**Kick-off: four-wheel-drive robot chassis for classroom hire**

Our customer rents robotics sets to schools by the term. Pupils build the robot, program it, crash it and strip it again, so a set lives hard. They want 2,000 chassis a year.

What it must do:
- Drive all four wheels from the school's 6 V supply and carry 0.5 kg, battery and boards included.
- Reach 0.5 m/s loaded on a level floor, climb a 10° ramp, and turn on the spot for a few seconds at a time on grippy flooring (friction 0.8).
- Straddle a 60 mm foam cube standing on the floor, with at least 15 mm of ground clearance elsewhere.
- Offer a platform of at least 160 × 120 mm for bare circuit boards of many makes.
- Fit a storage bay 240 long, 230 wide and 110 mm high, before boards are added, and weigh no more than 600 g without the school's electrics.

What it must accept:
- a 9 g servo, body 23 × 12.2 mm, at the front, with fixing holes 28.8 or 37.3 mm apart;
- a 21 × 15 mm snap-in rocker switch, cut-out 19.4 × 13 mm;
- an HC-SR04 ranger, two 16 mm transducers 26 mm apart, in a separate holder that stands on its own or goes on the servo's two-armed horn.

Use:
- Pupils of 12 and over build it with hand tools and do no soldering. Each motor connects separately.
- It should survive ten builds and strip-downs, using standard metric fasteners that a school can replace.
- It will run into walls and table legs at full speed.
- Use is indoors and dry. The frame is wiped with a damp cloth between hires.

We are a small educational-kit maker with printing, turning, milling and sheet cutting, moulders, press shops, foundries and platers nearby, and the usual importers of motors, wheels and hardware.

---

**What a lesson asks of four motors**

The brief allows 0.6 kg of chassis and 0.5 kg of load: 10.8 N, or 2.7 N a wheel. The 10° ramp takes 10.8 × sin 10° = 1.9 N. With 0.3 N for rolling drag, 66 mm wheels need 2.2 × 0.033 / 4 = 0.018 N m each. At that diameter 0.5 m/s is 145 rpm.

A bought 1:48 gear motor gives 200 rpm at 6 V, with 0.02 N m rated and 0.08 N m stalled. The same motor geared 1:120 would turn at 80 rpm and reach only 0.28 m/s, so it is out.

A steered axle can't turn on the spot, so the two sides run at different speeds and the tyres scrub. Wheelbase is 144 mm and track 174 mm. At the finished 0.97 kg, with the load centred, each wheel carries 2.4 N and the turn asks 0.8 × 2.4 × 72/113 × 0.033 = 0.040 N m. That is half the stall torque but twice the rating, so it is good for seconds only.

**Getting over a 60 mm cube**

The obvious layout lays the motors level with the deck just above them. Axles are at 33 mm and the gearbox is 22.5 mm deep, so that deck would sit about 44 mm up and hit the cube. The frame has to rise anyway, and I let the motors rise with it, inside the legs of an arch.

Upright legs don't work: the solder tabs end 53 mm from the shaft, exactly where the deck's underside is. Sloping the legs at 55° leaves 5.8 mm there. The deck's underside is then 86 mm up, and the spare shaft ends leave 75 mm between the sides.

Each side is two equal plates with the 18.8 mm gearboxes clamped between them. A single plate would take the scrubbing load wholly in bending. In a pair with centres 21.8 mm apart, the moment at the worst wheel becomes push and pull of (1.5 × 86 + 2.4 × 31) / 21.8 = 9 N, and only the shear still bends the sheet.

**A frame for bare boards and a damp cloth**

Aluminium would short the boards. At the same 3 mm it would also turn about 150 g of deck and plates into 340 g, and the total into 660 g. Plywood soaks up water. Acrylic can be cut by laser but is too brittle for the crashes in the brief. The frame is 3 mm black polycarbonate, which is tougher but chars under the laser, so it is milled. That costs machine time, still to be worked out for 7 × 2,000 pieces a year.

Flat sheet pieces need no moulds at 2,000 sets, and one leg plate serves all four places. Windows in the deck and legs get R0.5 corners, which a 1 mm cutter leaves, and the arch R1, because cracks start from sharp inside corners.

The deck is 180 × 135 mm. It rests on all four plates and overhangs them by 40 mm at each end. The whole payload at the rear edge gives 5 × 40 / (121 × 3² / 6) = 1.1 MPa.

**Threads for ten builds**

Slotted joints with trapped nuts would save the brackets, but they pull on narrow ledges of sheet. Loose nuts behind the outer plates would sit in an 18.8 mm channel that no spanner can work in. So eight steel angle brackets carry the threads.

They are DC01, 1.21 mm thick and zinc plated. At 16,000 a year they suit a progressive die, which also draws and form-taps three M3 collars in each. With the strip's thickness, a collar gives four pitches of thread. The 9 N pull acts at the wheel, 43 mm beyond the nearest bracket. With the plate bearing on the deck at its far end, that bracket holds 9 × 121 / 78 = 14 N, and its flange bends at 14 × 4.1 / (9 × 1.21² / 6) = 26 MPa.

The collars stand 0.8 mm out and plug into the sheet, so they also locate it. Each outer plate has one 4.4 mm hole and one slot in the deck. The 0.19 mm of play over 58 mm holds toe to about 0.2°. The inner plate's collars float in 5 mm holes, because the bought gearbox sets its position.

**Seating motors and wheels**

Each motor has two M3 × 30 bolts with plain nuts, which also locate it, as its pip fits the inner plate more loosely. The nuts are run up only snug: 0.08 N m gives about 133 N, or 9 MPa under the nut.

The bought wheel pushes onto the shaft's flats, which carry the torque. Its 7.6 mm hub end turns free in the plate's 8.5 mm hole. The wheel's middle is 21.5 mm outside the gearbox, and the nylon shaft is weakest where its flats begin, 0.8 mm out: (2.4 × 20.7 + 1.5 × 33) / 10.4 = 9.5 MPa. The shaft runs in plain bores of the gearbox case.

**The ranger's holder**

An upright and a foot of the same sheet plug together by two tabs and are held by one M3 screw and a trapped nut. A cutter can't leave sharp corners at the tabs' roots, so round reliefs there let the upright sit down on the foot. At 0.03 N m the screw clamps with 50 N, which puts 9 MPa on the nut's ledges, so it is finger-tight only. The foot is counterbored on the mill so that the screw head sinks and the foot stands flat.

**Leads that get pulled**

Each motor's two leads are soldered on before packing. They run in the channel between the plates, through a stick-on clip meant to keep a pull off the solder tabs (its grip is to be tested), round a loop of slack and up through the deck's side slot. Each pair ends in its own keyed 3 A plug, against 1.2 A at stall.

**Building it and getting back in**

- Screw the brackets to the leg plates, and stick the clips to the outer ones.
- Lay two motors on an outer plate and press the leads into the clips while the side is open.
- Close it with the inner plate, pass the bolts from outside and fit the nuts.
- Plug each side into the deck and drive its four screws.
- Pass the plugs up, then push the wheels on while backing up the spare shaft ends.
- Stand the ranger's upright in its foot, slip the nut into the slot and drive the screw from below.

To change a motor, pull that side's wheels, feed its plugs back down, and undo four deck screws and four bolts.

**Against the brief**

Three changes asked for below, a fuse for each motor, board spacers and screws for the servo's horn, aren't in the model that follows yet, and they hold up the release.

- *Payload 0.5 kg:* met; the deck sees 1.1 MPa with the load at its end, and polycarbonate yields near 60.
- *Supply 6 V, four driven wheels, separate connections:* met in voltage, with four 3–6 V motors on a plug each. A turn draws 4 × 0.7 = 2.8 A; whether the school's supply gives that must be asked.
- *Speed 0.5 m/s:* met by calculation, about 0.67 m/s loaded.
- *10° ramp:* met by calculation for short climbs, 0.018 N m at the brief's full mass against 0.08 stalled. Long ones aren't shown: against 0.02 rated the margin is thin and rests on the 0.3 N allowed for drag, which must be measured.
- *Turn on the spot:* met for seconds, with the load near the middle: 0.040 N m against 0.08 stalled. Off-centre loads are still to be worked out. Safety in longer turns is missed: they overheat the motors, which can then burn a pupil. Each motor's leads need a resettable fuse that trips before the case gets hot but not in a short turn; tests must set its rating, which decides its size and its place in the leads.
- *60 mm cube:* met, with 75 mm between shaft ends and 86 mm under the deck.
- *15 mm clearance:* met, 18 mm under the leg tips.
- *Platform:* met by the bare sheet, 180 × 135 mm, but eight steel screw heads and four plugs stand on it, so bare boards need spacers, which the set lacks. A fitted servo and switch leave only 127 of the 160 mm clear between them; the buyer must say if that will do.
- *Storage bay:* met, 210 × 200 × 93 mm over tyres and plugs; the ranger's holder fits under the deck.
- *600 g:* met on an estimate of 470 g; to be weighed.
- *Servo and ranger:* the fit is met, with a 23.3 × 13 mm window, holes 28.8 and 37.3 mm apart and 16.5 mm eyes. The foot has slots for the servo's horn, but the set needs screws for them. The eyes' grip, and how steadily the holder stands on a foot 19 mm deep, are to be tested.
- *Switch:* the cut-out is met, the hold and the depth beneath are to be tested. Such switches latch behind 2.5 mm panels. In 3 mm sheet only their sprung wedges would grip, so the sheet round the cut-out is milled down to 2.5 mm from below. Over a leg, the inner plate's edge would be as little as 10 mm below the deck and the motor 13 mm, so the cut-out sits inboard, near the middle of the rear end; that takes some room from the boards. The switch hangs over the cube's path, where it and its leads have 86 − 60 = 26 mm, so the leads should come soldered on.
- *Hand tools, no soldering, metric fasteners:* met but for one screw; every screw in the set that pupils drive is M3. The holder's wafer-head screw follows no standard, so schools need a source for it.
- *Ten builds:* to be tested. Steel threads should last, but the wheels rely on a push fit with no retaining screw.
- *Walls and table legs:* to be tested. At a wall the tyres touch 15 mm before the deck. A table leg between them strikes the bare deck. Acrylic could break there into sharp pieces, so the deck, the leg plates and the ranger's holder are polycarbonate.
- *Dry use, damp cloth:* met for the frame. The gearboxes are unsealed and must stay dry.

Other weak spots stay open. There is no suspension, so an uneven floor can unload a wheel; I have to ask the buyer whether that matters. Only 1.65 mm of sheet lies outside each motor bolt hole; its stress in a crash must be worked out. And the leads pass close to the bracket screws' tips, and a short there could burn someone. So these screws are M3 × 5, which pass the 4.21 mm of sheet and bracket by 0.8 mm; M3 × 6 would reach 1 mm further toward the leads. The leads still need checking for chafe.

design.py (build123d, millimetres) builds the pieces and their assembly, and ends with product, the parts list, where each made piece names the folder of its shop programs. Its other words: bodies: what moves as one, the first standing still; joins: how the copies of a body hold; joints: a tree, each at 0 in the pose drawn; couples: gears, screws, belts and cables; rolls: how it runs on the floor; cables: drawn only; order: each copy with the way it comes from, and how far; show: about six seconds of the product at work; along: threaded on before the wire is fixed; beside: lies by the product; carries: the load of its use; yearly: how many are made in a year; spec: the ratings, loads, sizes and flows of such a product; drives: what moves each axis; tools: tool points with their payload. Part 1 of 2:

FILE: design.py
"""Four-wheel-drive polycarbonate robot chassis. It runs toward -X, where the servo window is; -Y is its left side."""

import math

from build123d import *


# Frame
SHEET = 3
M3 = 3
M3_PITCH = 0.5
M3_CLEAR = 3.4
M3_CLOSE = 3.2  # where a bare head or nut bears on the sheet
PLATE_PROUD = 1  # the outer leg plates stand this far past the deck's edges, and carry it on the rest of their thickness
WHEELBASE = 144
AXLE_DROP = 53  # from the leg plate's top edge
LEG_SLOPE = 55
LEG_W = 24
LEG_TIP = 12  # beyond the axle
LEG_TIP_R = 4.5
BEAM_H = 25.5
KNEE_R = 1  # blunts the arch's corners against cracks
SHAFT_HOLE = 8.5
PIP_HOLE = 4.5
LUG_WINDOW = (4.5, 6.5)

# Deck
DECK_L, DECK_W, DECK_R = 180, 135, 4
SERVO_X = -72
SERVO_WINDOW = (13, 23.3)  # takes a 9 g servo, 23 x 12.2
SERVO_HOLE = 3
SERVO_HOLE_PITCHES = (28.8, 37.3)
SERVO_LEAD_X, SERVO_LEAD_WINDOW = -56, (4, 10)
SWITCH_AT, SWITCH_WINDOW = (72, 10), (19.4, 13)  # standard cut-out of the owner's 21 x 15 snap-in rocker switch (KCD1)
SWITCH_PANEL, SWITCH_RIM = 2.5, 3  # the switch latches behind 2.5 mm, so the sheet is milled down to that for 3 mm all round
WINDOW_R = 0.5  # left by a 1 mm cutter; cracks start from sharp inside corners
DECK_HOLES = [(-83.5, 0, 3.5), (48.5, -15.5, 13.5)]  # x, y, diameter
SIDE_SLOT_Y = 49
CABLE_SLOT, STRAP_SLOT, BOARD_SLOT = (16, 8.5), (13, 5.5), (8.5, 4)
CABLE_SLOTS = [(0, -SIDE_SLOT_Y, 0), (7.5, 0, 90), (0, SIDE_SLOT_Y, 0)]  # x, y, angle
STRAP_SLOTS = [(x, side * SIDE_SLOT_Y, 0) for x in (-41, 34.5) for side in (-1, 1)]
BOARD_SLOTS = [(-23, 24, 0), (24, 24, 0), (-20.5, -27.5, 90), (7.5, -27.5, 0), (40, 27.5, 0),
               (40.5, -8, 45), (70, -57.5, 0), (70, -24, 90), (76, -8, 90), (76, 27.5, 90)]

# Angle brackets, two on the inboard face of each leg plate
BRACKET_PITCH = 58
BRACKET_DROPS = (5.5, 16)  # side screws, from the deck's underside
BRACKET_REACH = 6  # deck screw, from the leg plate
BRACKET_T, BRACKET_W = 1.21, 9  # strip thickness and width
BRACKET_LEG, BRACKET_FLANGE = 20.5, 10.5
BRACKET_BEND_R, BRACKET_CORNER_R = 0.7, 1.5
COLLAR_H = 0.8  # drawn collars, form-tapped M3, four pitches long with the strip; they stand in the sheet's holes as pilots
PILOT_HOLE = 4.4  # takes a collar, under the screw's washer head
PILOT_SLOT_L, FLOAT_HOLE = 5.2, 5  # in the deck a hole and a slot align each outer plate, and the inner plate's collars float

# Bought TT wheel, its rim: z runs outward from the wheel's middle plane
WHEEL_D, WHEEL_W = 66, 26
LIP_R, BACK_LIP_R, LIP_T = 26.7, 25.5, 1.5
MOUTH_R, LEDGE_R, LEDGE_Z, LEDGE_T = 23.1, 21, 9.5, 1.8
BARREL_R, BARREL_BORE_R = 24.2, 22.6
BEAD_W, BEAD_RIB_W, BEAD_RIB_H = 2, 1.2, 1  # grooves for the tyre's beads
DRAFT, SLIDE_DRAFT, ROOT_R = 1, 6, 0.4
SPOKES = 5
SPOKE_TIP_W, SPOKE_FLARE, SPOKE_ROOT_R = 5.5, 10, 5
SPOKE_TOP_Z, SPOKE_TIP_Z, SPOKE_T, SPOKE_EDGE_R = 12.5, 11.2, 2.2, 0.5
DIMPLE_AT, DIMPLE_D, DIMPLE_DEPTH = 15, 1.3, 0.3  # one in each spoke
SPOKE_RIB_W, SPOKE_RIB_Z = 1.2, 5  # rib behind each spoke
DISH_R, DISH_FLOOR_R, DISH_Z, DISH_T, DISH_BLEND = 9, 7.4, 8.2, 1.8, 1.5
CAP_R, CAP_Z, CAP_DRAFT = 4.5, 9.6, 8
STUD_D, STUD_H, STUD_R = 1.1, 0.5, 5.6
HUB_R, HUB_PROUD = 6, 7.5  # the hub stands proud of the tyre's inner face
HUB_NOSE_R, HUB_NOSE_L = 3.8, 2.7  # its stepped end runs free in the leg plate's shaft hole
SOCKET_DEPTH, SOCKET_TIGHT, SOCKET_LEAD = 8, 0.04, 0.3  # a push fit over the length of the shaft's flats
HUB_CORE, HUB_CORE_DRAFT = (3.8, 3.1), 0.6  # cored beyond the shaft's stop

# Its tyre
TREAD_DEPTH, CROWN_SLOPE, SHOULDER_SLOPE = 0.6, 3, 10.5
TYRE_WALL = 2.2  # hollow carcass
SHOULDER_R = 1.2
TREAD_PITCHES = 23
CHEVRON_L, CHEVRON_SKEW, CHEVRON_ROW = 5.6, 3.2, (0.9, 6)
BLOCK_L, BLOCK_ROW = 6, (7.4, 11.7)
SEAM_W, SEAM_H = 0.4, 0.3  # round the middle of the tread

# TT gear motor: the output shaft is the z axis, the face with the pip is z = 0, the motor lies at -x
BOX_NOSE, BOX_BACK, BOX_W, BOX_T, BOX_R = 11.3, -25.8, 22.5, 18.8, 4.5
BOX_BACK_R, BOX_EDGE_R = 1, 0.6
BOX_WALL = 1.2
NECK_END, NECK_D, NECK_T = -37.5, 22.2, 17.4
LUG_X, LUG, LUG_PROUD = -32, (2.8, 5), 2
NOSE_TAB_X, NOSE_TAB_W, NOSE_TAB_T, NOSE_TAB_HOLE = 14.3, 5.4, 3, 3
PIP_X, PIP_D, PIP_H = -11, 4, 2
BOLT_X, BOLT_PITCH, BOLT_HOLE, BOLT_L = -20.5, 17.5, 3.1, 30
SHAFT_D, SHAFT_FLAT, SHAFT_FLAT_L, SHAFT_OUT = 5.4, 3.7, 8.2, 9
SHAFT_CHAMFER = 0.3
SHAFT_END_HOLE, SHAFT_COLLAR = (1.8, 7), (7.4, 1)
CASE_SCREW_AT, CASE_SCREW_D, CASE_SCREW_L = (-23.4, 5.9), 2, 12
CASE_SCREW_HEAD, CASE_SCREW_SINK = (3.4, 1.3), 1.5
CAN_FRONT, CAN_L, CAN_D, CAN_T = -26.5, 20, 20, 15
CAN_WALL, CAN_NOSE = 0.5, (6, 1.5)
END_CAP_L, END_CAP_R, END_CAP_BOSS = 5, 1, (7, 1.5)
END_CAP_WALL = 1.2
CRIMP = (3, 2.2)  # the can's two tongues over the end cap
CRIMP_NOTCH = (0.8, 1.5)  # on each side of a tongue
MAGNET_X, MAGNET_L, MAGNET_BORE, MAGNET_W = -29.5, 13, 13.4, 11
ARMATURE_D, ARMATURE_L, ROTOR_SHAFT_D = 12.6, 9, 2
POLE_SHOE, POLE_GAP, POLE_W = 0.9, 2, 1.8
COIL, COIL_R, COMMUTATOR, THRUST_SLEEVE = (2.8, 4.6, 12), 3.3, (4, 5), (3, 2)
STRAP_W, STRAP_T, STRAP_R, STRAP_END = 9.5, 0.6, 2, -28.5
TAB_Y, TAB_W, TAB_T, TAB_L, TAB_RISE = 5.8, 1.6, 0.3, 4, 0.8
RUN = 0.1  # play of the gear motor's running fits

# Gear train, 3 x 2 x 8/3 x 3 = 48 to 1: module, pinion teeth and wheel teeth of each mesh
CROWN_MESH, SECOND_MESH, THIRD_MESH, OUTPUT_MESH = (0.4, 9, 27), (0.4, 13, 26), (0.4, 9, 24), (0.5, 9, 27)
PRESSURE_ANGLE, SHIFT, ADDENDUM, DEDENDUM, THINNING = 20, 0.35, 0.9, 1.2, 0.1  # in modules
CROWN_X, THIRD_PIN_ANGLE, PIN_D, PIN_BOSS_D = -17.5, 203, 1.5, 3
CROWN_FACE, CROWN_THINNING = 1.1, 0.4
PINION_X, PINION_L = -24.6, 3.2
CROWN_Z, SECOND_Z, THIRD_Z = (5.4, 6.8, 10.5), (8.4, 10.3, 13), (10.4, 12.8, 17)  # underside, step, top
OUTPUT_Z = (13.3, 16.8)

# Screws
SCREW_L, WASHER_HEAD_D, WASHER_HEAD_T, WASHER_HEAD_H = 5, 7.5, 0.7, 2.6
PAN_D, PAN_H, NUT_AF, NUT_H, NUT_CHAMFER = 5.6, 2.4, 5.5, 2.4, 0.6
CROSS = (3.2, 0.7, 1.5)  # span, width and depth of the recess

# Holder for an HC-SR04 ranger: two 16 mm transducers, 26 apart
HOLDER_SHEET = SHEET
HEAD_L, HEAD_H, HEAD_R, HOLDER_H, STEM_W = 61, 26, 12, 50, 20
EYE_D, EYE_PITCH, EYE_NOTCH = 16.5, 26, (12.5, 18.5)
NUB_GAP, NUB_R = 15.8, 2  # two nubs in each eye pinch the transducer's thin can
EAR_HOLE, EAR_PITCH = 3, 52.5
SCREW_SLOT_L, NUT_SLOT, NUT_Z = 11, (5.7, 2.9), 4.5
TENON_W, TENON_PITCH, TENON_PLAY = 4, 14, 0.4  # two tabs in the foot
FOOT_L, FOOT_W, FOOT_R, UPRIGHT_INSET = 34, 19, 1.5, 4.5
HORN_Y, HORN_HOLE, HORN_SLOT, HORN_SLOT_PITCH = 9, 7, (6, 2.6), 19  # takes a 9 g servo's two-armed horn
HOLDER_SCREW_L, WAFER_HEAD = 12, (6, 0.8)  # a flat-bottomed head, which doesn't wedge the sheet
COUNTERBORE_D, COUNTERBORE_DEPTH = 6.5, 1  # sinks the head, so that the foot stands flat
HOLDER_AT, HOLDER_TURN = (142, -28, 0), 76  # it stands on the floor behind the chassis

# Each motor's two leads run along the channel between the paired plates and up through the deck's side slot to a plug
LEAD_D, LEAD_SWEEP, LEAD_BEND_R = 1.2, 6, 4.5
LOOP_Z, RISER_Y = 69, 50.5  # a loop of slack in the channel lets the plug be lifted off the deck
CLIP_X, CLIP_Z = 17, 79.5  # a push-in clip on the outer plate pinches the leads, so that no pull reaches the motor's tabs
CLIP_BASE, CLIP_L, CLIP_SEAT = (12.5, 12.5, 1), 6, 3.2
JAW_T, JAW_H, JAW_BARB, JAW_PINCH = 0.8, 2.6, 0.4, 0.1
PLUG, PLUG_PITCH, PLUG_AT = (6.5, 3.8, 14), 2.5, (4, 44.5)  # it lies on the deck, mouth toward the owner's driver
PLUG_KEY, PLUG_ENTRY, PLUG_CONTACT = (1, 8), (2, 2.8, 1.6), (0.9, 0.9, 6)

# Sizes that follow
AXLE_Z = WHEEL_D / 2
DECK_Z = AXLE_Z + AXLE_DROP
OUTER_Y = DECK_W / 2 + PLATE_PROUD - SHEET  # inboard faces of the leg plates
INNER_Y = OUTER_Y - BOX_T - SHEET
HUB_END_Z = -WHEEL_W / 2 - HUB_PROUD
WHEEL_OUT = BOX_T + SHAFT_OUT - SOCKET_DEPTH - HUB_END_Z  # the wheel's middle plane, from the gearbox's pip face
LEAD_Y = OUTER_Y - CLIP_SEAT - LEAD_D / 2
PLUG_Z = DECK_Z + SHEET + PLUG[1] / 2
MOTOR_Z = BOX_T / 2
CAN_BACK = CAN_FRONT - CAN_L
MOTOR_BACK = CAN_BACK - END_CAP_L
DECK_SCREWS = [(end * BRACKET_PITCH / 2, side * (y - BRACKET_REACH)) for side in (-1, 1) for y in (OUTER_Y, INNER_Y) for end in (-1, 1)]
BOLTS = [(BOLT_X, side * BOLT_PITCH / 2) for side in (-1, 1)]
CASE_SCREWS = [(CASE_SCREW_AT[0], side * CASE_SCREW_AT[1]) for side in (-1, 1)]
ON_FLOOR = (Align.CENTER, Align.CENTER, Align.MIN)
HANGING = (Align.CENTER, Align.CENTER, Align.MAX)


def tan(degrees):
    return math.tan(math.radians(degrees))


def polar(length, degrees):
    return Vector(length, 0).rotate(Axis.Z, degrees)


def bearing(start, end):
    return math.degrees(math.atan2(end.Y - start.Y, end.X - start.X))


def centres(mesh):
    return mesh[0] * (mesh[1] + mesh[2]) / 2


def second_pin():
    """The second gear's pin lies at its centre distances from the crown gear's and the third gear's."""
    a, b, span = centres(SECOND_MESH), centres(THIRD_MESH), (THIRD_PIN - CROWN_PIN).length
    corner = math.degrees(math.acos((a * a + span * span - b * b) / (2 * a * span)))
    return CROWN_PIN + polar(a, bearing(CROWN_PIN, THIRD_PIN) + corner)


CROWN_PIN = Vector(CROWN_X, 0)
THIRD_PIN = polar(centres(OUTPUT_MESH), THIRD_PIN_ANGLE)
SECOND_PIN = second_pin()
GEAR_PINS = [(CROWN_PIN, CROWN_Z), (SECOND_PIN, SECOND_Z), (THIRD_PIN, THIRD_Z)]


# ---------------------------------------------------------------- Frame

def make_deck():
    with BuildPart() as deck:
        with BuildSketch():
            RectangleRounded(DECK_L, DECK_W, DECK_R)
        extrude(amount=SHEET)
        with BuildSketch():
            for at, window in (((SERVO_X, 0), SERVO_WINDOW), ((SERVO_LEAD_X, 0), SERVO_LEAD_WINDOW), (SWITCH_AT, SWITCH_WINDOW)):
                with Locations(at):
                    RectangleRounded(*window, WINDOW_R)
            for slot, places in ((CABLE_SLOT, CABLE_SLOTS), (STRAP_SLOT, STRAP_SLOTS), (BOARD_SLOT, BOARD_SLOTS)):
                for x, y, angle in places:
                    with Locations((x, y)):
                        SlotOverall(*slot, rotation=angle)
            for x, y, d in DECK_HOLES:
                with Locations((x, y)):
                    Circle(d / 2)
            with Locations(*[(SERVO_X, side * pitch / 2) for pitch in SERVO_HOLE_PITCHES for side in (-1, 1)]):
                Circle(SERVO_HOLE / 2)
            for x, y in DECK_SCREWS:
                with Locations((x, y)):
                    if abs(y) < INNER_Y:
                        Circle(FLOAT_HOLE / 2)
                    elif x < 0:
                        Circle(PILOT_HOLE / 2)
                    else:
                        SlotOverall(PILOT_SLOT_L, PILOT_HOLE)
        extrude(amount=SHEET, mode=Mode.SUBTRACT)
        with BuildSketch():  # thins the sheet round the switch from below
            with Locations(SWITCH_AT):
                RectangleRounded(SWITCH_WINDOW[0] + 2 * SWITCH_RIM, SWITCH_WINDOW[1] + 2 * SWITCH_RIM, SWITCH_RIM)
        extrude(amount=SHEET - SWITCH_PANEL, mode=Mode.SUBTRACT)
    return deck.part


def make_leg_plate():
    """An arch with a motor seat in each limb; the origin is the middle of its top edge."""
    axle = Vector(WHEELBASE / 2, -AXLE_DROP)
    tip, across = axle + polar(LEG_TIP, -LEG_SLOPE), polar(LEG_W / 2, 90 - LEG_SLOPE)
    toe, heel = tip + across, tip - across
    shoulder = Vector(toe.X + toe.Y / tan(LEG_SLOPE), 0)
    knee = Vector(heel.X + (heel.Y + BEAM_H) / tan(LEG_SLOPE), -BEAM_H)
    seats = [Location(axle, -LEG_SLOPE), Location((-axle.X, axle.Y), 180 + LEG_SLOPE)]
    with BuildPart() as plate:
        with BuildSketch() as arch:
            half = [knee, heel, toe, shoulder]
            Polygon(*[(p.X, p.Y) for p in half], *[(-p.X, p.Y) for p in reversed(half)], align=None)
            fillet(arch.vertices().filter_by(lambda v: v.Y < -BEAM_H - 1), LEG_TIP_R)
            fillet(arch.vertices().filter_by(lambda v: v.Y > -BEAM_H - 1), KNEE_R)
        extrude(amount=SHEET)
        with BuildSketch():
            with Locations(*seats):  # hole pattern of a TT gear motor
                Circle(SHAFT_HOLE / 2)
                with Locations((PIP_X, 0)):
                    Circle(PIP_HOLE / 2)
                with Locations(*BOLTS):
                    Circle(M3_CLOSE / 2)
                with Locations((LUG_X, 0)):
                    RectangleRounded(*LUG_WINDOW, WINDOW_R)
            with Locations(*[(end * BRACKET_PITCH / 2, -drop) for end in (-1, 1) for drop in BRACKET_DROPS]):
                Circle(PILOT_HOLE / 2)
        extrude(amount=SHEET, mode=Mode.SUBTRACT)
    return plate.part


def make_angle_bracket():
    """The leg lies on z = 0 against the leg plate, the flange on y = 0 against the deck."""
    t = BRACKET_T
    collars = [Plane((0, drop, t), z_dir=(0, 0, -1)) for drop in BRACKET_DROPS] + [Plane((0, t, BRACKET_REACH), z_dir=(0, -1, 0))]
    with BuildPart() as bracket:
        with BuildSketch(Plane.YZ) as angle:
            Polygon((0, 0), (BRACKET_LEG, 0), (BRACKET_LEG, t), (t, t), (t, BRACKET_FLANGE), (0, BRACKET_FLANGE), align=None)
            fillet(angle.vertices().sort_by_distance((t, t, 0))[0], BRACKET_BEND_R)
            fillet(angle.vertices().sort_by_distance((0, 0, 0))[0], BRACKET_BEND_R + t)
        extrude(amount=BRACKET_W / 2, both=True)
        fillet(bracket.edges().filter_by(Axis.Z).group_by(Axis.Y)[-1] + bracket.edges().filter_by(Axis.Y).group_by(Axis.Z)[-1], BRACKET_CORNER_R)
        with Locations(*collars):
            Cylinder((M3 + t) / 2, t + COLLAR_H, align=ON_FLOOR)
            Cylinder(M3 / 2, t + COLLAR_H, align=ON_FLOOR, mode=Mode.SUBTRACT)
    return bracket.part


# ---------------------------------------------------------------- Bought wheel

def double_d(diameter, flats):
    """A round with two flats that run along x."""
    with BuildSketch(mode=Mode.PRIVATE) as section:
        Circle(diameter / 2)
        Rectangle(diameter + 1, flats, mode=Mode.INTERSECT)
    return section.sketch


def spoke_back():
    """Radius and height of the spokes' back face, from the hub outward."""
    return [(DISH_FLOOR_R + DISH_T * 0.8, DISH_Z - DISH_T), (DISH_R + DISH_T * 0.7, SPOKE_TOP_Z - SPOKE_T), (MOUTH_R, SPOKE_TIP_Z - SPOKE_T)]


def make_rim():
    face, groove = WHEEL_W / 2, WHEEL_W / 2 - LIP_T - BEAD_W
    bore_top = BARREL_BORE_R - (face + LEDGE_Z - LEDGE_T) * tan(DRAFT)
    hub_step = HUB_END_Z + HUB_NOSE_L
    hub_root = HUB_R + (DISH_Z - DISH_T - hub_step) * tan(DRAFT)
    dimple_z = SPOKE_TOP_Z - (SPOKE_TOP_Z - SPOKE_TIP_Z) * (DIMPLE_AT - DISH_R) / (MOUTH_R - DISH_R)
    lean = BEAD_RIB_H * tan(SLIDE_DRAFT)
    bead_rib = [(BARREL_R, groove - BEAD_RIB_W), (BARREL_R + BEAD_RIB_H, groove - BEAD_RIB_W + lean), (BARREL_R + BEAD_RIB_H, groove - lean), (BARREL_R, groove)]
    # A window's flanks are the edges of two spokes; they meet on the line between these.
    flank = 180 / SPOKES + SPOKE_FLARE
    tip = Vector(MOUTH_R, SPOKE_TIP_W / 2).rotate(Axis.Z, -180 / SPOKES)
    apex = Vector(tip.X + tip.Y / tan(flank), 0)
    with BuildPart() as rim:
        with BuildSketch(Plane.XZ) as centre:  # hub, dished cap and the disc of the spokes
            Polygon((0, HUB_END_Z), (HUB_NOSE_R, HUB_END_Z), (HUB_NOSE_R, hub_step), (HUB_R, hub_step),
                    (hub_root, DISH_Z - DISH_T), *spoke_back(), (MOUTH_R, SPOKE_TIP_Z),
                    (DISH_R, SPOKE_TOP_Z), (DISH_FLOOR_R, DISH_Z), (CAP_R + (CAP_Z - DISH_Z) * tan(CAP_DRAFT), DISH_Z), (CAP_R, CAP_Z), (0, CAP_Z), align=None)
            blends = {(DISH_R, SPOKE_TOP_Z): SPOKE_EDGE_R, (CAP_R, CAP_Z): SPOKE_EDGE_R, (DISH_FLOOR_R, DISH_Z): DISH_BLEND, (hub_root, DISH_Z - DISH_T): 2 * ROOT_R,
                      (HUB_NOSE_R, hub_step): ROOT_R, (HUB_NOSE_R, HUB_END_Z): SOCKET_LEAD}
            for corner, radius in blends.items():
                fillet(centre.vertices().sort_by_distance(corner)[0], radius)
        revolve(axis=Axis.Z)
        with BuildSketch(mode=Mode.PRIVATE) as window:
            Polygon(apex, apex + polar(LIP_R, -flank), apex + polar(LIP_R, flank), align=None)
            fillet(window.vertices().sort_by(Axis.X)[0], SPOKE_ROOT_R)
        with BuildSketch():
            with PolarLocations(0, SPOKES, start_angle=180 / SPOKES):
                add(window.sketch)
        extrude(amount=face, mode=Mode.SUBTRACT)
        spoke_tops = rim.faces().filter_by(GeomType.CONE).sort_by(lambda f: f.bounding_box().min.Z)[-1]
        fillet(spoke_tops.outer_wire().edges().filter_by(lambda e: math.hypot((e @ 0.5).X, (e @ 0.5).Y) < MOUTH_R - 1), SPOKE_EDGE_R)
        with BuildSketch(Plane.XZ) as barrel:
            Polygon((BARREL_BORE_R, -face), (BACK_LIP_R, -face), (BACK_LIP_R, LIP_T - face), (BARREL_R, LIP_T + lean - face),
                    *[(r, -z) for r, z in reversed(bead_rib)], *bead_rib,
                    (BARREL_R, face - LIP_T - 2 * lean), (LIP_R, face - LIP_T), (LIP_R, face), (MOUTH_R, face), (BARREL_BORE_R, LEDGE_Z),
                    (LEDGE_R, LEDGE_Z), (LEDGE_R, LEDGE_Z - LEDGE_T), (bore_top, LEDGE_Z - LEDGE_T), align=None)
            fillet(barrel.vertices().group_by(Axis.Y)[-1] + barrel.vertices().group_by(Axis.Y)[0], SPOKE_EDGE_R)
            fillet(barrel.vertices().filter_by(lambda v: math.isclose(v.X, BARREL_R) or math.isclose(v.X, bore_top)), ROOT_R)
            fillet(barrel.vertices().sort_by_distance((BARREL_BORE_R, LEDGE_Z))[0], ROOT_R)
        revolve(axis=Axis.Z)
        with BuildPart(mode=Mode.PRIVATE) as rib:
            with BuildSketch(Plane.YZ.offset(HUB_R)):
                thin = SPOKE_RIB_W / 2 - (SPOKE_TOP_Z - SPOKE_RIB_Z) * tan(DRAFT)
                Polygon((-thin, SPOKE_RIB_Z), (thin, SPOKE_RIB_Z), (SPOKE_RIB_W / 2, SPOKE_TOP_Z), (-SPOKE_RIB_W / 2, SPOKE_TOP_Z), align=None)
            extrude(amount=MOUTH_R - HUB_R)
            with BuildSketch(Plane.XZ):  # its top ends inside the dish and the spoke
                Polygon((0, 0), (MOUTH_R, 0), *[(r, z + ROOT_R) for r, z in reversed(spoke_back())], (0, DISH_Z - DISH_T + ROOT_R), align=None)
            extrude(amount=SPOKE_RIB_W, both=True, mode=Mode.INTERSECT)
        with PolarLocations(0, SPOKES):
            add(rib.part)
        with Locations((0, 0, DISH_Z)), PolarLocations(STUD_R, SPOKES):
            Cone(STUD_D / 2, STUD_D / 2 - STUD_H * tan(CAP_DRAFT), STUD_H, align=ON_FLOOR)
        with Locations((0, 0, dimple_z - DIMPLE_DEPTH)), PolarLocations(DIMPLE_AT, SPOKES):
            Cylinder(DIMPLE_D / 2, SPOKE_T, align=ON_FLOOR, mode=Mode.SUBTRACT)
        # Socket for the TT gear motor's 5.4 x 3.7 shaft: its flats carry the torque
        with BuildSketch(Plane.XY.offset(HUB_END_Z)):
            add(double_d(SHAFT_D - SOCKET_TIGHT, SHAFT_FLAT - SOCKET_TIGHT))
        extrude(amount=SOCKET_DEPTH, mode=Mode.SUBTRACT)
        chamfer(rim.faces().sort_by(Axis.Z)[0].inner_wires()[0].edges(), SOCKET_LEAD)
        with BuildSketch(Plane.XY.offset(HUB_END_Z + SOCKET_DEPTH)):
            add(double_d(*HUB_CORE))
        extrude(amount=CAP_Z - DISH_T - HUB_END_Z - SOCKET_DEPTH, taper=HUB_CORE_DRAFT, mode=Mode.SUBTRACT)
    return rim.part


def crowned_band(radius, half_width, inner):
    """Section of a ring from radius inner out to a face that is crowned like the tread."""
    groove = (CHEVRON_ROW[1] + BLOCK_ROW[0]) / 2
    middle = radius - groove * tan(CROWN_SLOPE)
    half = [(middle, groove), (middle - (half_width - groove) * tan(SHOULDER_SLOPE), half_width), (inner, half_width)]
    with BuildSketch(mode=Mode.PRIVATE) as band:
        Polygon((radius, 0), *half, *[(r, -z) for r, z in reversed(half)], align=None)
        fillet(band.vertices().filter_by(lambda v: v.X > inner + 1 and abs(v.Y) > groove + 1), SHOULDER_R)
    return band.sketch


def make_tyre():
    face, carcass_r = WHEEL_W / 2, WHEEL_D / 2 - TREAD_DEPTH
    with BuildPart() as tyre:
        with BuildSketch(Plane.XZ):
            add(crowned_band(carcass_r, face, BARREL_R))
            add(crowned_band(carcass_r - TYRE_WALL, face - LIP_T - BEAD_W, LEDGE_R), mode=Mode.SUBTRACT)
            with Locations((0, face - LIP_T / 2)):  # rebates for the rim's two lips
                Rectangle(2 * LIP_R, LIP_T, mode=Mode.SUBTRACT)
            with Locations((0, LIP_T / 2 - face)):
                Rectangle(2 * BACK_LIP_R, LIP_T, mode=Mode.SUBTRACT)
            with Locations((carcass_r, 0)):
                Rectangle(2 * SEAM_H, SEAM_W)
        revolve(axis=Axis.Z)
        with BuildPart(mode=Mode.PRIVATE) as blocks:  # one pitch of the tread: a chevron between two shoulder blocks
            with BuildSketch(Plane.YZ.offset(LIP_R)) as pattern:
                near, far = CHEVRON_ROW
                lead = CHEVRON_L / 2
                Polygon((-lead, far), (CHEVRON_SKEW - lead, near), (CHEVRON_SKEW + lead, near), (lead, far), align=None)
                with Locations((0, sum(BLOCK_ROW) / 2)):
                    Rectangle(BLOCK_L, BLOCK_ROW[1] - BLOCK_ROW[0])
                mirror(about=Plane.XZ)
            extrude(amount=WHEEL_D / 2)
            with BuildSketch(Plane.XZ.rotated((0, 0, -30))):
                add(crowned_band(WHEEL_D / 2, face + 1, LIP_R))
                add(crowned_band(carcass_r - TYRE_WALL / 4, face + 2, LEDGE_R), mode=Mode.SUBTRACT)
            revolve(axis=Axis.Z, revolution_arc=60, mode=Mode.INTERSECT)
        with PolarLocations(0, TREAD_PITCHES):
            add(blocks.part)
    return tyre.part


# ---------------------------------------------------------------- Sensor holder

def make_sensor_upright():
    """The origin is the middle of the edge that stands on the foot."""
    eyes = HOLDER_H - HEAD_H / 2
    with BuildPart() as upright:
        with BuildSketch() as outline:
            Rectangle(STEM_W, eyes, align=(Align.CENTER, Align.MIN))
            with GridLocations(TENON_PITCH, 0, 2, 1):
                Rectangle(TENON_W, HOLDER_SHEET - TENON_PLAY, align=(Align.CENTER, Align.MAX))
            with Locations((0, eyes)):
                RectangleRounded(HEAD_L, HEAD_H, HEAD_R)
            fillet(outline.vertices().sort_by_distance((0, HOLDER_H - HEAD_H))[:2], WINDOW_R)
        extrude(amount=HOLDER_SHEET)
        with BuildSketch():
            with Locations((0, eyes)):
                RectangleRounded(*EYE_NOTCH, WINDOW_R)
                with GridLocations(EYE_PITCH, 0, 2, 1):
                    Circle(EYE_D / 2)
                with GridLocations(EYE_PITCH, NUB_GAP + 2 * NUB_R, 2, 2):
                    Circle(NUB_R, mode=Mode.SUBTRACT)
                with GridLocations(EAR_PITCH, 0, 2, 1):
                    Circle(EAR_HOLE / 2)
            RectangleRounded(M3_CLOSE, 2 * SCREW_SLOT_L, WINDOW_R)
            with GridLocations(TENON_PITCH, 0, 2, 1):  # reliefs at the tabs' roots
                with GridLocations(TENON_W, 0, 2, 1):
                    Circle(WINDOW_R)
            with Locations((0, NUT_Z)):  # takes an ISO 4032 M3 nut; the ledges under it end in round reliefs
                RectangleRounded(*NUT_SLOT, WINDOW_R, align=(Align.CENTER, Align.MIN))
                with Locations((0, WINDOW_R)):
                    SlotCenterToCenter(NUT_SLOT[0], 2 * WINDOW_R)
        extrude(amount=HOLDER_SHEET, mode=Mode.SUBTRACT)
    return upright.part


def make_sensor_foot():
    """The origin is the screw hole, in the underside."""
    with BuildPart() as foot:
        with BuildSketch():
            with Locations((0, FOOT_W / 2 - UPRIGHT_INSET)):
                RectangleRounded(FOOT_L, FOOT_W, FOOT_R)
        extrude(amount=HOLDER_SHEET)
        with BuildSketch():
            with GridLocations(TENON_PITCH, 0, 2, 1):
                RectangleRounded(TENON_W + TENON_PLAY, HOLDER_SHEET + TENON_PLAY, WINDOW_R)
            with Locations((0, HORN_Y)):
                Circle(HORN_HOLE / 2)
                with GridLocations(HORN_SLOT_PITCH, 0, 2, 1):
                    SlotOverall(*HORN_SLOT)
        extrude(amount=HOLDER_SHEET, mode=Mode.SUBTRACT)
        with Locations(Rotation(180, 0, 0)):
            CounterBoreHole(M3_CLEAR / 2, COUNTERBORE_D / 2, COUNTERBORE_DEPTH)
    return foot.part


# ---------------------------------------------------------------- Bought gear motor

def gear_outline(module, teeth, shift):
    """Involute teeth, the first of them on +x."""
    angle, pitch_r = math.radians(PRESSURE_ANGLE), module * teeth / 2
    base_r = pitch_r * math.cos(angle)
    root_r, tip_r = pitch_r - (DEDENDUM - shift) * module, pitch_r + (ADDENDUM + shift) * module
    start_r = max(base_r, root_r)

    def flank(r):
        roll = math.acos(min(base_r / r, 1))
        half = (math.pi / 2 + 2 * shift * math.tan(angle) - THINNING) / teeth + math.tan(angle) - angle - math.tan(roll) + roll
        return polar(r, math.degrees(half))

    side = [flank(start_r), flank((start_r + tip_r) / 2), flank(tip_r)]
    with BuildSketch(mode=Mode.PRIVATE) as tooth:
        with BuildLine():
            Line((0, 0), side[0])
            ThreePointArc(*side)
            Line(side[2], (side[2].X, 0))
            mirror(about=Plane.XZ)
        make_face()
    with BuildSketch(mode=Mode.PRIVATE) as outline:
        Circle(root_r)
        with PolarLocations(0, teeth):
            add(tooth.sketch)
    return outline.sketch


def pinion_of(mesh):
    return gear_outline(mesh[0], mesh[1], SHIFT)


def wheel_of(mesh):
    return gear_outline(mesh[0], mesh[2], -SHIFT)


def across_motor(x):
    """The plane square to the motor's axis at x; its normal points to the motor's back."""
    return Plane((x, 0, MOTOR_Z), x_dir=(0, 1, 0), z_dir=(-1, 0, 0))


def gearbox_half(keep):
    length, middle = BOX_NOSE - BOX_BACK, (BOX_NOSE + BOX_BACK) / 2
    with BuildPart() as case:
        with BuildSketch() as outline:
            with Locations((middle, 0)):
                Rectangle(length, BOX_W)
            fillet(outline.vertices().group_by(Axis.X)[-1], BOX_R)
            fillet(outline.vertices().group_by(Axis.X)[0], BOX_BACK_R)
        extrude(amount=BOX_T)
        fillet(case.edges().group_by(Axis.Z)[0] + case.edges().group_by(Axis.Z)[-1], BOX_EDGE_R)
        with BuildSketch(across_motor(BOX_BACK + BOX_BACK_R)):
            add(double_d(NECK_D, NECK_T))
        extrude(amount=BOX_BACK + BOX_BACK_R - NECK_END)
        with Locations((LUG_X, 0, MOTOR_Z)):  # lugs for the strap
            Box(*LUG, BOX_T + 2 * LUG_PROUD)
        with BuildSketch(Plane.XY.offset(MOTOR_Z)):  # nose tab
            SlotCenterPoint((BOX_NOSE, 0), (NOSE_TAB_X, 0), NOSE_TAB_W)
            with Locations((NOSE_TAB_X, 0)):
                Circle(NOSE_TAB_HOLE / 2, mode=Mode.SUBTRACT)
        extrude(amount=NOSE_TAB_T / 2, both=True)
        with Locations((PIP_X, 0)):
            Cylinder(PIP_D / 2, PIP_H, align=HANGING)
        with BuildSketch(Plane.XY.offset(BOX_WALL)):  # gear room, less the pillars of bolts and screws
            offset(outline.sketch, -BOX_WALL)
            with Locations(*BOLTS):
                Circle(BOLT_HOLE / 2 + BOX_WALL, mode=Mode.SUBTRACT)
            with Locations(*CASE_SCREWS):
                Circle(CASE_SCREW_D / 2 + BOX_WALL, mode=Mode.SUBTRACT)
            with Locations(*[(BOX_BACK, y) for _, y in BOLTS]):
                Rectangle(2 * (BOLT_X - BOX_BACK), BOLT_HOLE + BOX_WALL, mode=Mode.SUBTRACT)
        extrude(amount=BOX_T - 2 * BOX_WALL, mode=Mode.SUBTRACT)
        with BuildSketch(across_motor(CAN_FRONT)):
            add(double_d(CAN_D, CAN_T))
        extrude(amount=CAN_L, mode=Mode.SUBTRACT)
        with Locations(across_motor(CAN_FRONT)):
            Cylinder(CAN_NOSE[0] / 2, 4 * BOX_WALL, mode=Mode.SUBTRACT)
        for z, align in ((0, ON_FLOOR), (BOX_T, HANGING)):  # plain bearings of the output shaft
            with Locations((0, 0, z)):
                Cylinder(SHAFT_D / 2 + BOX_WALL, BOX_T - OUTPUT_Z[1] - RUN, align=align)
        Hole((SHAFT_D + RUN) / 2)
        with Locations(*BOLTS):
            Hole(BOLT_HOLE / 2)
        with Locations(*CASE_SCREWS):
            Cylinder(CASE_SCREW_HEAD[0] / 2 + RUN, CASE_SCREW_SINK, align=ON_FLOOR, mode=Mode.SUBTRACT)
            Cylinder(CASE_SCREW_D / 2 + RUN, MOTOR_Z, align=ON_FLOOR, mode=Mode.SUBTRACT)
            Cylinder(CASE_SCREW_D * 0.4, BOX_T, align=ON_FLOOR, mode=Mode.SUBTRACT)
        split(bisect_by=Plane.XY.offset(MOTOR_Z), keep=keep)
        for pin, (low, _, high) in GEAR_PINS:  # bosses hold the pins and locate the gears; the third gear lies on the second
            start, stop = (BOX_WALL, min(low, SECOND_Z[0]) - RUN) if keep == Keep.BOTTOM else (high + RUN, BOX_T - BOX_WALL)
            with Locations((pin.X, pin.Y, start)):
                Cylinder(PIN_BOSS_D / 2, stop - start, align=ON_FLOOR)
            with Locations((pin.X, pin.Y, MOTOR_Z)):
                Cylinder(PIN_D / 2, BOX_T - BOX_WALL, mode=Mode.SUBTRACT)
    return case.part


def make_gearbox_base():
    return gearbox_half(Keep.BOTTOM)


def make_gearbox_cover():
    return gearbox_half(Keep.TOP)


def make_gear_pin():
    with BuildPart() as pin:
        Cylinder(PIN_D / 2, BOX_T - BOX_WALL)
    return pin.part


def make_crown_gear():
    module, driver, teeth = CROWN_MESH
    low, step, high = CROWN_Z
    pitch_r, pitch_z = module * teeth / 2, MOTOR_Z - module * (driver / 2 + SHIFT)
    top = pitch_z + module * (ADDENDUM - 0.1)
    half = module * (math.pi / 2 - CROWN_THINNING) / 2
    root, tip = half + (pitch_z - step) * tan(PRESSURE_ANGLE), half - (top - pitch_z) * tan(PRESSURE_ANGLE)
    with BuildPart() as gear:
        with Locations((0, 0, low)):
            Cylinder(pitch_r + CROWN_FACE / 2 + 0.05, step - low, align=ON_FLOOR)
        with BuildSketch(*[Plane.YZ.rotated((0, 0, k * 360 / teeth)).offset(pitch_r) for k in range(teeth)]):
            Polygon((-root, step), (root, step), (tip, top), (-tip, top), align=None)
        extrude(amount=CROWN_FACE / 2, both=True)
        with BuildSketch(Plane.XY.offset(step)):
            add(pinion_of(SECOND_MESH))
        extrude(amount=high - step)
        Cylinder((PIN_D + RUN) / 2, BOX_T, align=ON_FLOOR, mode=Mode.SUBTRACT)
    return gear.part


def compound_gear(driven, driving, levels):
    low, step, high = levels
    with BuildPart() as gear:
        with BuildSketch(Plane.XY.offset(low)):
            add(wheel_of(driven))
        extrude(amount=step - low)
        with BuildSketch(Plane.XY.offset(step)):
            add(pinion_of(driving))
        extrude(amount=high - step)
        Cylinder((PIN_D + RUN) / 2, BOX_T, align=ON_FLOOR, mode=Mode.SUBTRACT)
    return gear.part


def make_second_gear():
    return compound_gear(SECOND_MESH, THIRD_MESH, SECOND_Z)


def make_third_gear():
    return compound_gear(THIRD_MESH, OUTPUT_MESH, THIRD_Z)


def make_output_shaft():
    low, high = OUTPUT_Z
    with BuildPart() as shaft:
        with Locations((0, 0, MOTOR_Z)):
            Cylinder(SHAFT_D / 2, BOX_T + 2 * SHAFT_OUT)
        with Locations((0, 0, -SHAFT_OUT), (0, 0, BOX_T + SHAFT_OUT)), GridLocations(0, SHAFT_FLAT + SHAFT_D, 1, 2):
            Box(SHAFT_D, SHAFT_D, 2 * SHAFT_FLAT_L, mode=Mode.SUBTRACT)
        chamfer(shaft.edges().group_by(Axis.Z)[0] + shaft.edges().group_by(Axis.Z)[-1], SHAFT_CHAMFER)
        with Locations((0, 0, BOX_T - high)):  # thrust collar
            Cylinder(SHAFT_COLLAR[0] / 2, SHAFT_COLLAR[1], align=ON_FLOOR)
        with BuildSketch(Plane.XY.offset(low)):
            add(wheel_of(OUTPUT_MESH))
        extrude(amount=high - low)
        with Locations((0, 0, -SHAFT_OUT), (0, 0, BOX_T + SHAFT_OUT)):
            Cylinder(SHAFT_END_HOLE[0] / 2, 2 * SHAFT_END_HOLE[1], mode=Mode.SUBTRACT)
    return shaft.part


def make_motor_can():
    with BuildPart() as can:
        with BuildSketch(across_motor(CAN_FRONT)):
            add(double_d(CAN_D, CAN_T))
        extrude(amount=CAN_L + CRIMP[1])
        with Locations(across_motor(CAN_BACK)):  # only the two tongues reach over the end cap
            with Locations((0, CRIMP[0] / 2), Location((0, -CRIMP[0] / 2), 180)):
                Box(2 * CAN_D, CAN_T, END_CAP_L, align=(Align.CENTER, Align.MIN, Align.MIN), mode=Mode.SUBTRACT)
                Box(2 * CAN_D, *CRIMP_NOTCH, align=(Align.CENTER, Align.MIN, Align.MAX), mode=Mode.SUBTRACT)
        with BuildSketch(across_motor(CAN_FRONT - CAN_WALL)):
            add(double_d(CAN_D - 2 * CAN_WALL, CAN_T - 2 * CAN_WALL))
        extrude(amount=2 * CAN_L, mode=Mode.SUBTRACT)
        with Locations(across_motor(CAN_FRONT)):  # front bush
            Cylinder(CAN_NOSE[0] / 2, CAN_NOSE[1], align=HANGING)
            Cylinder((ROTOR_SHAFT_D + RUN) / 2, CAN_L, mode=Mode.SUBTRACT)
    return can.part


def make_motor_magnet():
    """About the motor's axis, which is z."""
    with BuildPart() as magnet:
        with BuildSketch():
            Circle(CAN_D / 2 - CAN_WALL)
            Circle(MAGNET_BORE / 2, mode=Mode.SUBTRACT)
            Rectangle(CAN_D, MAGNET_W, align=(Align.MIN, Align.CENTER), mode=Mode.INTERSECT)
        extrude(amount=MAGNET_L)
    return magnet.part


def make_motor_end_cap():
    with BuildPart() as cap:
        with BuildSketch(across_motor(CAN_BACK)):
            add(double_d(CAN_D, CAN_T))
        extrude(amount=END_CAP_L)
        fillet(cap.edges().group_by(Axis.X)[0], END_CAP_R)
        with BuildSketch(across_motor(CAN_BACK)):  # notches for the can's tongues
            Rectangle(2 * CAN_D, CRIMP[0])
            Circle(CAN_D / 2 - CAN_WALL, mode=Mode.SUBTRACT)
        extrude(amount=END_CAP_L, mode=Mode.SUBTRACT)
        with BuildSketch(across_motor(CAN_BACK)):
            add(double_d(CAN_D - 2 * END_CAP_WALL, CAN_T - 2 * END_CAP_WALL))
        extrude(amount=END_CAP_L - END_CAP_WALL, mode=Mode.SUBTRACT)
        with Locations(across_motor(MOTOR_BACK)):  # rear bush
            Cylinder(END_CAP_BOSS[0] / 2, END_CAP_BOSS[1], align=ON_FLOOR)
            Cylinder((ROTOR_SHAFT_D + RUN) / 2, END_CAP_L, mode=Mode.SUBTRACT)
    return cap.part


def make_motor_tab():
    """A solder tab; the origin is its root on the end cap's flat."""
    with BuildPart() as tab:
        Box(TAB_T, TAB_W, TAB_RISE, align=(Align.MAX, Align.CENTER, Align.MIN))
        with Locations((0, 0, TAB_RISE)):
            Box(TAB_L, TAB_W, TAB_T, align=(Align.MAX, Align.CENTER, Align.MAX))
        with Locations((TAB_W / 2 - TAB_L, 0)):
            Hole(TAB_W / 4)
    return tab.part


def make_motor_armature():
    """Shaft, three wound poles and commutator; z is the gear motor's x."""
    middle, back = MAGNET_X - MAGNET_L / 2, MOTOR_BACK + END_CAP_WALL + RUN
    with BuildPart() as armature:
        with BuildSketch(Plane.XY.offset(middle)):
            Circle(ARMATURE_D / 2)
            Circle(ARMATURE_D / 2 - POLE_SHOE, mode=Mode.SUBTRACT)
            with PolarLocations(ARMATURE_D / 2, 3, start_angle=60):
                Rectangle(4 * POLE_SHOE, POLE_GAP, mode=Mode.SUBTRACT)
            with PolarLocations(0, 3):
                Rectangle(ARMATURE_D / 2 - POLE_SHOE / 2, POLE_W, align=(Align.MIN, Align.CENTER))
        extrude(amount=ARMATURE_L / 2, both=True)
        with Locations((0, 0, middle)), PolarLocations(COIL_R, 3):
            Box(*COIL)
        with Locations((0, 0, back)):
            Cylinder(COMMUTATOR[0] / 2, COMMUTATOR[1], align=ON_FLOOR)
        with Locations((0, 0, CAN_FRONT - CAN_WALL - RUN)):
            Cylinder(THRUST_SLEEVE[0] / 2, THRUST_SLEEVE[1], align=HANGING)
        with Locations((0, 0, PINION_X + PINION_L)):
            Cylinder(ROTOR_SHAFT_D / 2, PINION_X + PINION_L - MOTOR_BACK + END_CAP_BOSS[1], align=HANGING)
    return armature.part


def make_motor_pinion():
    with BuildPart() as pinion:
        with BuildSketch(Plane.XY.offset(PINION_X)):
            add(pinion_of(CROWN_MESH))
        extrude(amount=PINION_L)
        Hole(ROTOR_SHAFT_D / 2, -2 * PINION_X)
    return pinion.part


def make_motor_strap():
    with BuildPart() as strap:
        with BuildSketch(Plane.XZ) as loop:
            with Locations((STRAP_END, MOTOR_Z)):
                Rectangle(STRAP_END - MOTOR_BACK + STRAP_T, NECK_T + 2 * STRAP_T, align=(Align.MAX, Align.CENTER))
                Rectangle(STRAP_END - MOTOR_BACK, NECK_T, align=(Align.MAX, Align.CENTER), mode=Mode.SUBTRACT)
            fillet(loop.vertices().group_by(Axis.X)[1], STRAP_R)
            fillet(loop.vertices().group_by(Axis.X)[0], STRAP_R + STRAP_T)
        extrude(amount=STRAP_W / 2, both=True)
        with Locations((LUG_X, 0, MOTOR_Z)):
            Box(*LUG, 2 * BOX_T, mode=Mode.SUBTRACT)
        with Locations(across_motor(MOTOR_BACK)):
            Cylinder(END_CAP_BOSS[0] / 2 + RUN, END_CAP_L, mode=Mode.SUBTRACT)
    return strap.part


# ---------------------------------------------------------------- Other bought parts

def cross_recess(top, scale_by=1.0):
    span, width, depth = (size * scale_by for size in CROSS)
    with BuildPart(mode=Mode.PRIVATE) as recess:
        with BuildSketch(Plane.XZ, Plane.YZ):
            Polygon((-span / 2, top), (-width / 2, top - depth), (width / 2, top - depth), (span / 2, top), align=None)
        extrude(amount=width / 2, both=True)
    return recess.part


def pan_screw(d, length, head_d, head_h, washer=None):
    with BuildPart() as screw:
        Cylinder(head_d / 2, head_h, align=ON_FLOOR)
        fillet(screw.edges().sort_by(Axis.Z)[-1], head_h * 0.62)
        if washer:
            Cylinder(washer[0] / 2, washer[1], align=ON_FLOOR)
        Cylinder(d / 2, length, align=HANGING)
        chamfer(screw.edges().sort_by(Axis.Z)[0], d / 8)
        add(cross_recess(head_h, head_d / PAN_D), mode=Mode.SUBTRACT)
    return screw.part


def make_bracket_screw():
    return pan_screw(M3, SCREW_L, PAN_D, WASHER_HEAD_H, (WASHER_HEAD_D, WASHER_HEAD_T))


def make_motor_bolt():
    return pan_screw(M3, BOLT_L, PAN_D, PAN_H)


def make_case_screw():
    return pan_screw(CASE_SCREW_D, CASE_SCREW_L, *CASE_SCREW_HEAD)


def make_holder_screw():
    head_d, head_h = WAFER_HEAD
    with BuildPart() as screw:
        Cylinder(head_d / 2, head_h, align=ON_FLOOR)
        fillet(screw.edges().sort_by(Axis.Z)[-1], head_h / 2)
        Cylinder(M3 / 2, HOLDER_SCREW_L, align=HANGING)
        chamfer(screw.edges().sort_by(Axis.Z)[0], M3 / 8)
        add(cross_recess(head_h), mode=Mode.SUBTRACT)
    return screw.part


def make_nut():
    with BuildPart() as nut:
        Cylinder(NUT_AF * 0.6, NUT_H, align=ON_FLOOR)
        chamfer(nut.edges().filter_by(GeomType.CIRCLE), NUT_CHAMFER)
        with BuildSketch():
            RegularPolygon(NUT_AF / 2, 6, major_radius=False)
        extrude(amount=NUT_H, mode=Mode.INTERSECT)
        Hole(M3 / 2)
    return nut.part


def make_motor_plug():
    """JST RCY housing with two contacts: the leads enter at z = 0, and two bevelled edges key it."""
    width, thick, high = PLUG
    bevel, nose = PLUG_KEY
    with BuildPart() as plug:
        with Locations((0, 0, nose - high)):
            Box(width, thick, nose, align=HANGING)
        chamfer(plug.edges().filter_by(Axis.Z).group_by(Axis.Y)[-1], bevel)
        Box(width, thick, high - nose, align=HANGING)
        with GridLocations(PLUG_PITCH, 0, 2, 1):
            Box(*PLUG_ENTRY, align=HANGING, mode=Mode.SUBTRACT)
            with Locations((0, 0, -high)):
                Box(*PLUG_CONTACT, align=ON_FLOOR, mode=Mode.SUBTRACT)
    return plug.part


def make_wire_clip():
    """Its adhesive back is z = 0; two leads are pushed in past the barbs, and lie side by side along x."""
    gap, barb_z, top = LEAD_D - JAW_PINCH / 2, CLIP_SEAT + LEAD_D, CLIP_SEAT + JAW_H
    half = [(gap + JAW_T, 0), (gap + JAW_T, top), (gap + JAW_T / 2, top), (gap - JAW_BARB, barb_z + JAW_BARB / 2), (gap, barb_z - JAW_BARB / 2), (gap, CLIP_SEAT)]
    with BuildPart() as clip:
        with BuildSketch():
            RectangleRounded(*CLIP_BASE)
        extrude(amount=CLIP_BASE[2])
        with BuildSketch(Plane.YZ):
            Polygon(*half, *[(-y, z) for y, z in reversed(half)], align=None)
        extrude(amount=CLIP_L / 2, both=True)
    return clip.part


# ---------------------------------------------------------------- Places

# The four drives: name, end (-1 is the front), side (-1 is the left), and how far the wheel is turned on its motor
CORNERS = [("front left", -1, -1, 52), ("rear left", 1, -1, 0), ("front right", -1, 1, 20), ("rear right", 1, 1, 1)]


def meshed(angle, wheel_at, pinion_at, mesh):
    """The angle of a pinion whose wheel stands at angle."""
    toward = bearing(wheel_at, pinion_at)
    return toward + 180 + 180 / mesh[1] - (angle - toward) * mesh[2] / mesh[1]

def drive_places(end, side, turn):
    """Where one drive's case and each of its turning parts lie."""
    down_leg = polar(1, -LEG_SLOPE)
    case = Location(Plane((end * WHEELBASE / 2, side * (INNER_Y + SHEET), AXLE_Z), x_dir=(end * down_leg.X, 0, down_leg.Y), z_dir=(0, side, 0)))
    third = meshed(turn, Vector(), THIRD_PIN, OUTPUT_MESH)
    second = meshed(third, THIRD_PIN, SECOND_PIN, THIRD_MESH)
    crown = meshed(second, SECOND_PIN, CROWN_PIN, SECOND_MESH)
    motor_axis = Location(Plane((0, 0, MOTOR_Z), x_dir=(0, 0, -1), z_dir=(1, 0, 0)))
    return {
        "case": case,
        "shaft": case * Rotation(0, 0, turn),
        "wheel": case * Location((0, 0, WHEEL_OUT), turn),
        "third gear": case * Location(THIRD_PIN, third),
        "second gear": case * Location(SECOND_PIN, second),
        "crown gear": case * Location(CROWN_PIN, crown),
        "rotor": case * motor_axis * Rotation(0, 0, -crown * CROWN_MESH[2] / CROWN_MESH[1]),
    }


DRIVES = [drive_places(*corner[1:]) for corner in CORNERS]
CASES = [drive["case"] for drive in DRIVES]
PLATE_FACES = [(side, y) for side in (-1, 1) for y in (OUTER_Y, INNER_Y)]  # left outer, left inner, right outer, right inner
PLATES = [Location(Plane((0, side * y, DECK_Z), x_dir=(-side, 0, 0), z_dir=(0, side, 0))) for side, y in PLATE_FACES]
BRACKETS = [Location(Plane((end * BRACKET_PITCH / 2, side * y, DECK_Z), x_dir=(-side, 0, 0), z_dir=(0, -side, 0))) for side, y in PLATE_FACES for end in (-1, 1)]
FLIP = Rotation(180, 0, 0)
HOLDER = Location(HOLDER_AT, HOLDER_TURN)
TAB_ROOTS = [Vector(CAN_BACK - END_CAP_L / 2, side * TAB_Y, MOTOR_Z + CAN_T / 2) for side in (-1, 1)]
PLUGS = [Location(Plane((end * PLUG_AT[0], side * PLUG_AT[1], PLUG_Z), x_dir=(-side, 0, 0), z_dir=(0, side, 0))) for _, end, side, _ in CORNERS]
CLIPS = [Location(Plane((end * CLIP_X, side * OUTER_Y, CLIP_Z), x_dir=(side, 0, 0), z_dir=(0, -side, 0))) for _, end, side, _ in CORNERS]

if __name__ == "__main__":
    deck, leg_plate, angle_bracket, rim, tyre = make_deck(), make_leg_plate(), make_angle_bracket(), make_rim(), make_tyre()
    sensor_upright, sensor_foot = make_sensor_upright(), make_sensor_foot()
    gearbox_base, gearbox_cover, gear_pin, case_screw = make_gearbox_base(), make_gearbox_cover(), make_gear_pin(), make_case_screw()
    crown_gear, second_gear, third_gear, output_shaft = make_crown_gear(), make_second_gear(), make_third_gear(), make_output_shaft()
    motor_can, motor_magnet, motor_end_cap, motor_tab = make_motor_can(), make_motor_magnet(), make_motor_end_cap(), make_motor_tab()
    motor_armature, motor_pinion, motor_strap = make_motor_armature(), make_motor_pinion(), make_motor_strap()
    bracket_screw, motor_bolt, holder_screw, nut, motor_plug = make_bracket_screw(), make_motor_bolt(), make_holder_screw(), make_nut(), make_motor_plug()
    wire_clip = make_wire_clip()
    assembly = Compound(children=[
        Location((0, 0, DECK_Z)) * deck,  # Deck-1
        *[place * leg_plate for place in PLATES],  # Leg plate
        *[place * angle_bracket for place in BRACKETS],  # Angle bracket
        *[place * Location((0, drop, -SHEET)) * FLIP * bracket_screw for place in BRACKETS for drop in BRACKET_DROPS],  # Bracket screw
        *[Location((x, y, DECK_Z + SHEET)) * bracket_screw for x, y in DECK_SCREWS],  # Bracket screw
        *[case * Location((x, y, BOX_T + SHEET)) * motor_bolt for case in CASES for x, y in BOLTS],  # Motor bolt
        *[case * Location((x, y, -SHEET - NUT_H)) * nut for case in CASES for x, y in BOLTS],  # Nut
        *[drive["wheel"] * rim for drive in DRIVES],  # Rim
        *[drive["wheel"] * tyre for drive in DRIVES],  # Tyre
        *[case * gearbox_base for case in CASES],  # Gearbox base
        *[case * gearbox_cover for case in CASES],  # Gearbox cover
        *[case * Location((x, y, CASE_SCREW_SINK)) * FLIP * case_screw for case in CASES for x, y in CASE_SCREWS],  # Case screw
        *[case * Location((pin.X, pin.Y, MOTOR_Z)) * gear_pin for case in CASES for pin, _ in GEAR_PINS],  # Gear pin
        *[drive["shaft"] * output_shaft for drive in DRIVES],  # Output shaft
        *[drive["third gear"] * third_gear for drive in DRIVES],  # Third gear
        *[drive["second gear"] * second_gear for drive in DRIVES],  # Second gear
        *[drive["crown gear"] * crown_gear for drive in DRIVES],  # Crown gear
        *[drive["rotor"] * motor_pinion for drive in DRIVES],  # Motor pinion
        *[drive["rotor"] * motor_armature for drive in DRIVES],  # Motor armature
        *[case * motor_can for case in CASES],  # Motor can
        *[case * Location(across_motor(MAGNET_X)) * Rotation(0, 0, pole) * motor_magnet for case in CASES for pole in (0, 180)],  # Motor magnet
        *[case * motor_end_cap for case in CASES],  # Motor end cap
        *[case * Location(root) * motor_tab for case in CASES for root in TAB_ROOTS],  # Motor tab
        *[case * motor_strap for case in CASES],  # Motor strap
        *[place * motor_plug for place in PLUGS],  # Motor plug
        *[place * wire_clip for place in CLIPS],  # Wire clip
        HOLDER * sensor_foot,  # Sensor foot-1
        HOLDER * Location((0, HOLDER_SHEET / 2, HOLDER_SHEET), (90, 0, 0)) * sensor_upright,  # Sensor upright-1
        HOLDER * Location((0, 0, COUNTERBORE_DEPTH)) * FLIP * holder_screw,  # Holder screw-1
        HOLDER * Location((0, 0, HOLDER_SHEET + NUT_Z), 90) * nut,  # Nut-9
    ])


# ---------------------------------------------------------------- Product

GEAR_MOTOR = "TT gear motor with 1:48 gearbox, 3-6 V, 200 rpm, 1.2 A stalled, shaft on both sides"
TT_WHEEL = "TT wheel 66 x 26, five spokes, with rubber tyre, push fit on a 5.4 x 3.7 shaft"
CASE_PARTS = {"Gearbox base": 1, "Gearbox cover": 1, "Case screw": 2, "Gear pin": 3, "Motor can": 1, "Motor magnet": 2, "Motor end cap": 1, "Motor tab": 2, "Motor strap": 1}
TURNING_PARTS = {"wheel": ["Output shaft"], "third gear": ["Third gear"], "second gear": ["Second gear"], "crown gear": ["Crown gear"], "rotor": ["Motor pinion", "Motor armature"]}
# Each stage from the wheel back to the motor: it follows the one before it, through this mesh
STAGES = [("third gear", "wheel", OUTPUT_MESH), ("second gear", "third gear", THIRD_MESH), ("crown gear", "second gear", SECOND_MESH), ("rotor", "crown gear", CROWN_MESH)]


def copies(piece, first, count=1):
    return [f"{piece}-{first + k}" for k in range(count)]


def xyz(vector):
    return [round(v, 4) for v in vector]


def motor_part(material, finish, grams, **more):
    return {"bought": GEAR_MOTOR, "material": material, "finish": finish, "grams": grams, **more}


def m3_thread(male, start, end):
    return {"male": male, "d": M3, "pitch": M3_PITCH, "from": start, "to": end}


def gear_motor(n):
    fixed = [copy for piece, count in CASE_PARTS.items() for copy in copies(piece, (n - 1) * count + 1, count)]
    return fixed + [f"{piece}-{n}" for pieces in TURNING_PARTS.values() for piece in pieces]


def hinge(corner, drive, part):
    axis = Plane(drive[part])
    way = axis.z_dir * corner[2]  # all wheels count their turns about +Y
    at = axis.origin + axis.z_dir * {"wheel": MOTOR_Z - WHEEL_OUT, "rotor": MAGNET_X}.get(part, MOTOR_Z)
    return {"name": f"{corner[0]} {part}", "type": "hinge", "on": "frame", "moves": f"{corner[0]} {part}", "at": xyz(at), "axis": xyz(way)}


def plate_steps(k):
    """Leg plate k (0 to 3) takes its two brackets."""
    side = PLATE_FACES[k][0]
    return [{"put": copies("Leg plate", k + 1)},
            {"put": copies("Angle bracket", 2 * k + 1, 2), "from": [0, -side, 0], "travel": 15},
            {"put": copies("Bracket screw", 4 * k + 1, 4), "from": [0, side, 0], "travel": 15}]


def side_steps(k, name):
    """Side frame k (0 or 1): two motors are laid on the outer plate and their leads clipped, before the inner plate closes it."""
    out, inward = [0, 2 * k - 1, 0], [0, 1 - 2 * k, 0]
    return [{"group": f"{name} inner plate", "steps": plate_steps(2 * k + 1)},
            {"group": f"{name} side", "steps": [
                *plate_steps(2 * k),
                {"put": copies("Wire clip", 2 * k + 1, 2), "from": inward, "travel": 10},
                *[{"put": gear_motor(2 * k + n), "from": inward, "travel": 25} for n in (1, 2)],
                {"put": [f"@{name} inner plate"], "from": inward, "travel": 30},
                {"put": copies("Motor bolt", 4 * k + 1, 4), "from": out, "travel": 35},
                {"put": copies("Nut", 4 * k + 1, 4), "from": inward, "travel": 10}]}]  # only snug, 0.08 N m: 9 MPa on the sheet


def deck_steps(k, name):
    """Side frame k plugs into the deck by its four collars, and is screwed fast before the other is picked up."""
    return [{"put": [f"@{name} side"], "from": [0, 0, -1], "travel": 20},
            {"put": copies("Bracket screw", 4 * k + 17, 4), "from": [0, 0, 1], "travel": 15}]


def plug_step(n, side):
    """The plug hangs on its motor's leads: it is passed up through the side slot, and laid over on the deck."""
    return {"put": [f"Motor plug-{n}"], "turn": {"at": [0, side * PLUG_AT[1], DECK_Z + SHEET], "axis": [-side, 0, 0], "angle": 90},
            "path": [[0, side * (SIDE_SLOT_Y - PLUG_AT[1] - PLUG[1] / 2), 0], [0, 0, -BEAM_H - SHEET - PLUG[2]]]}
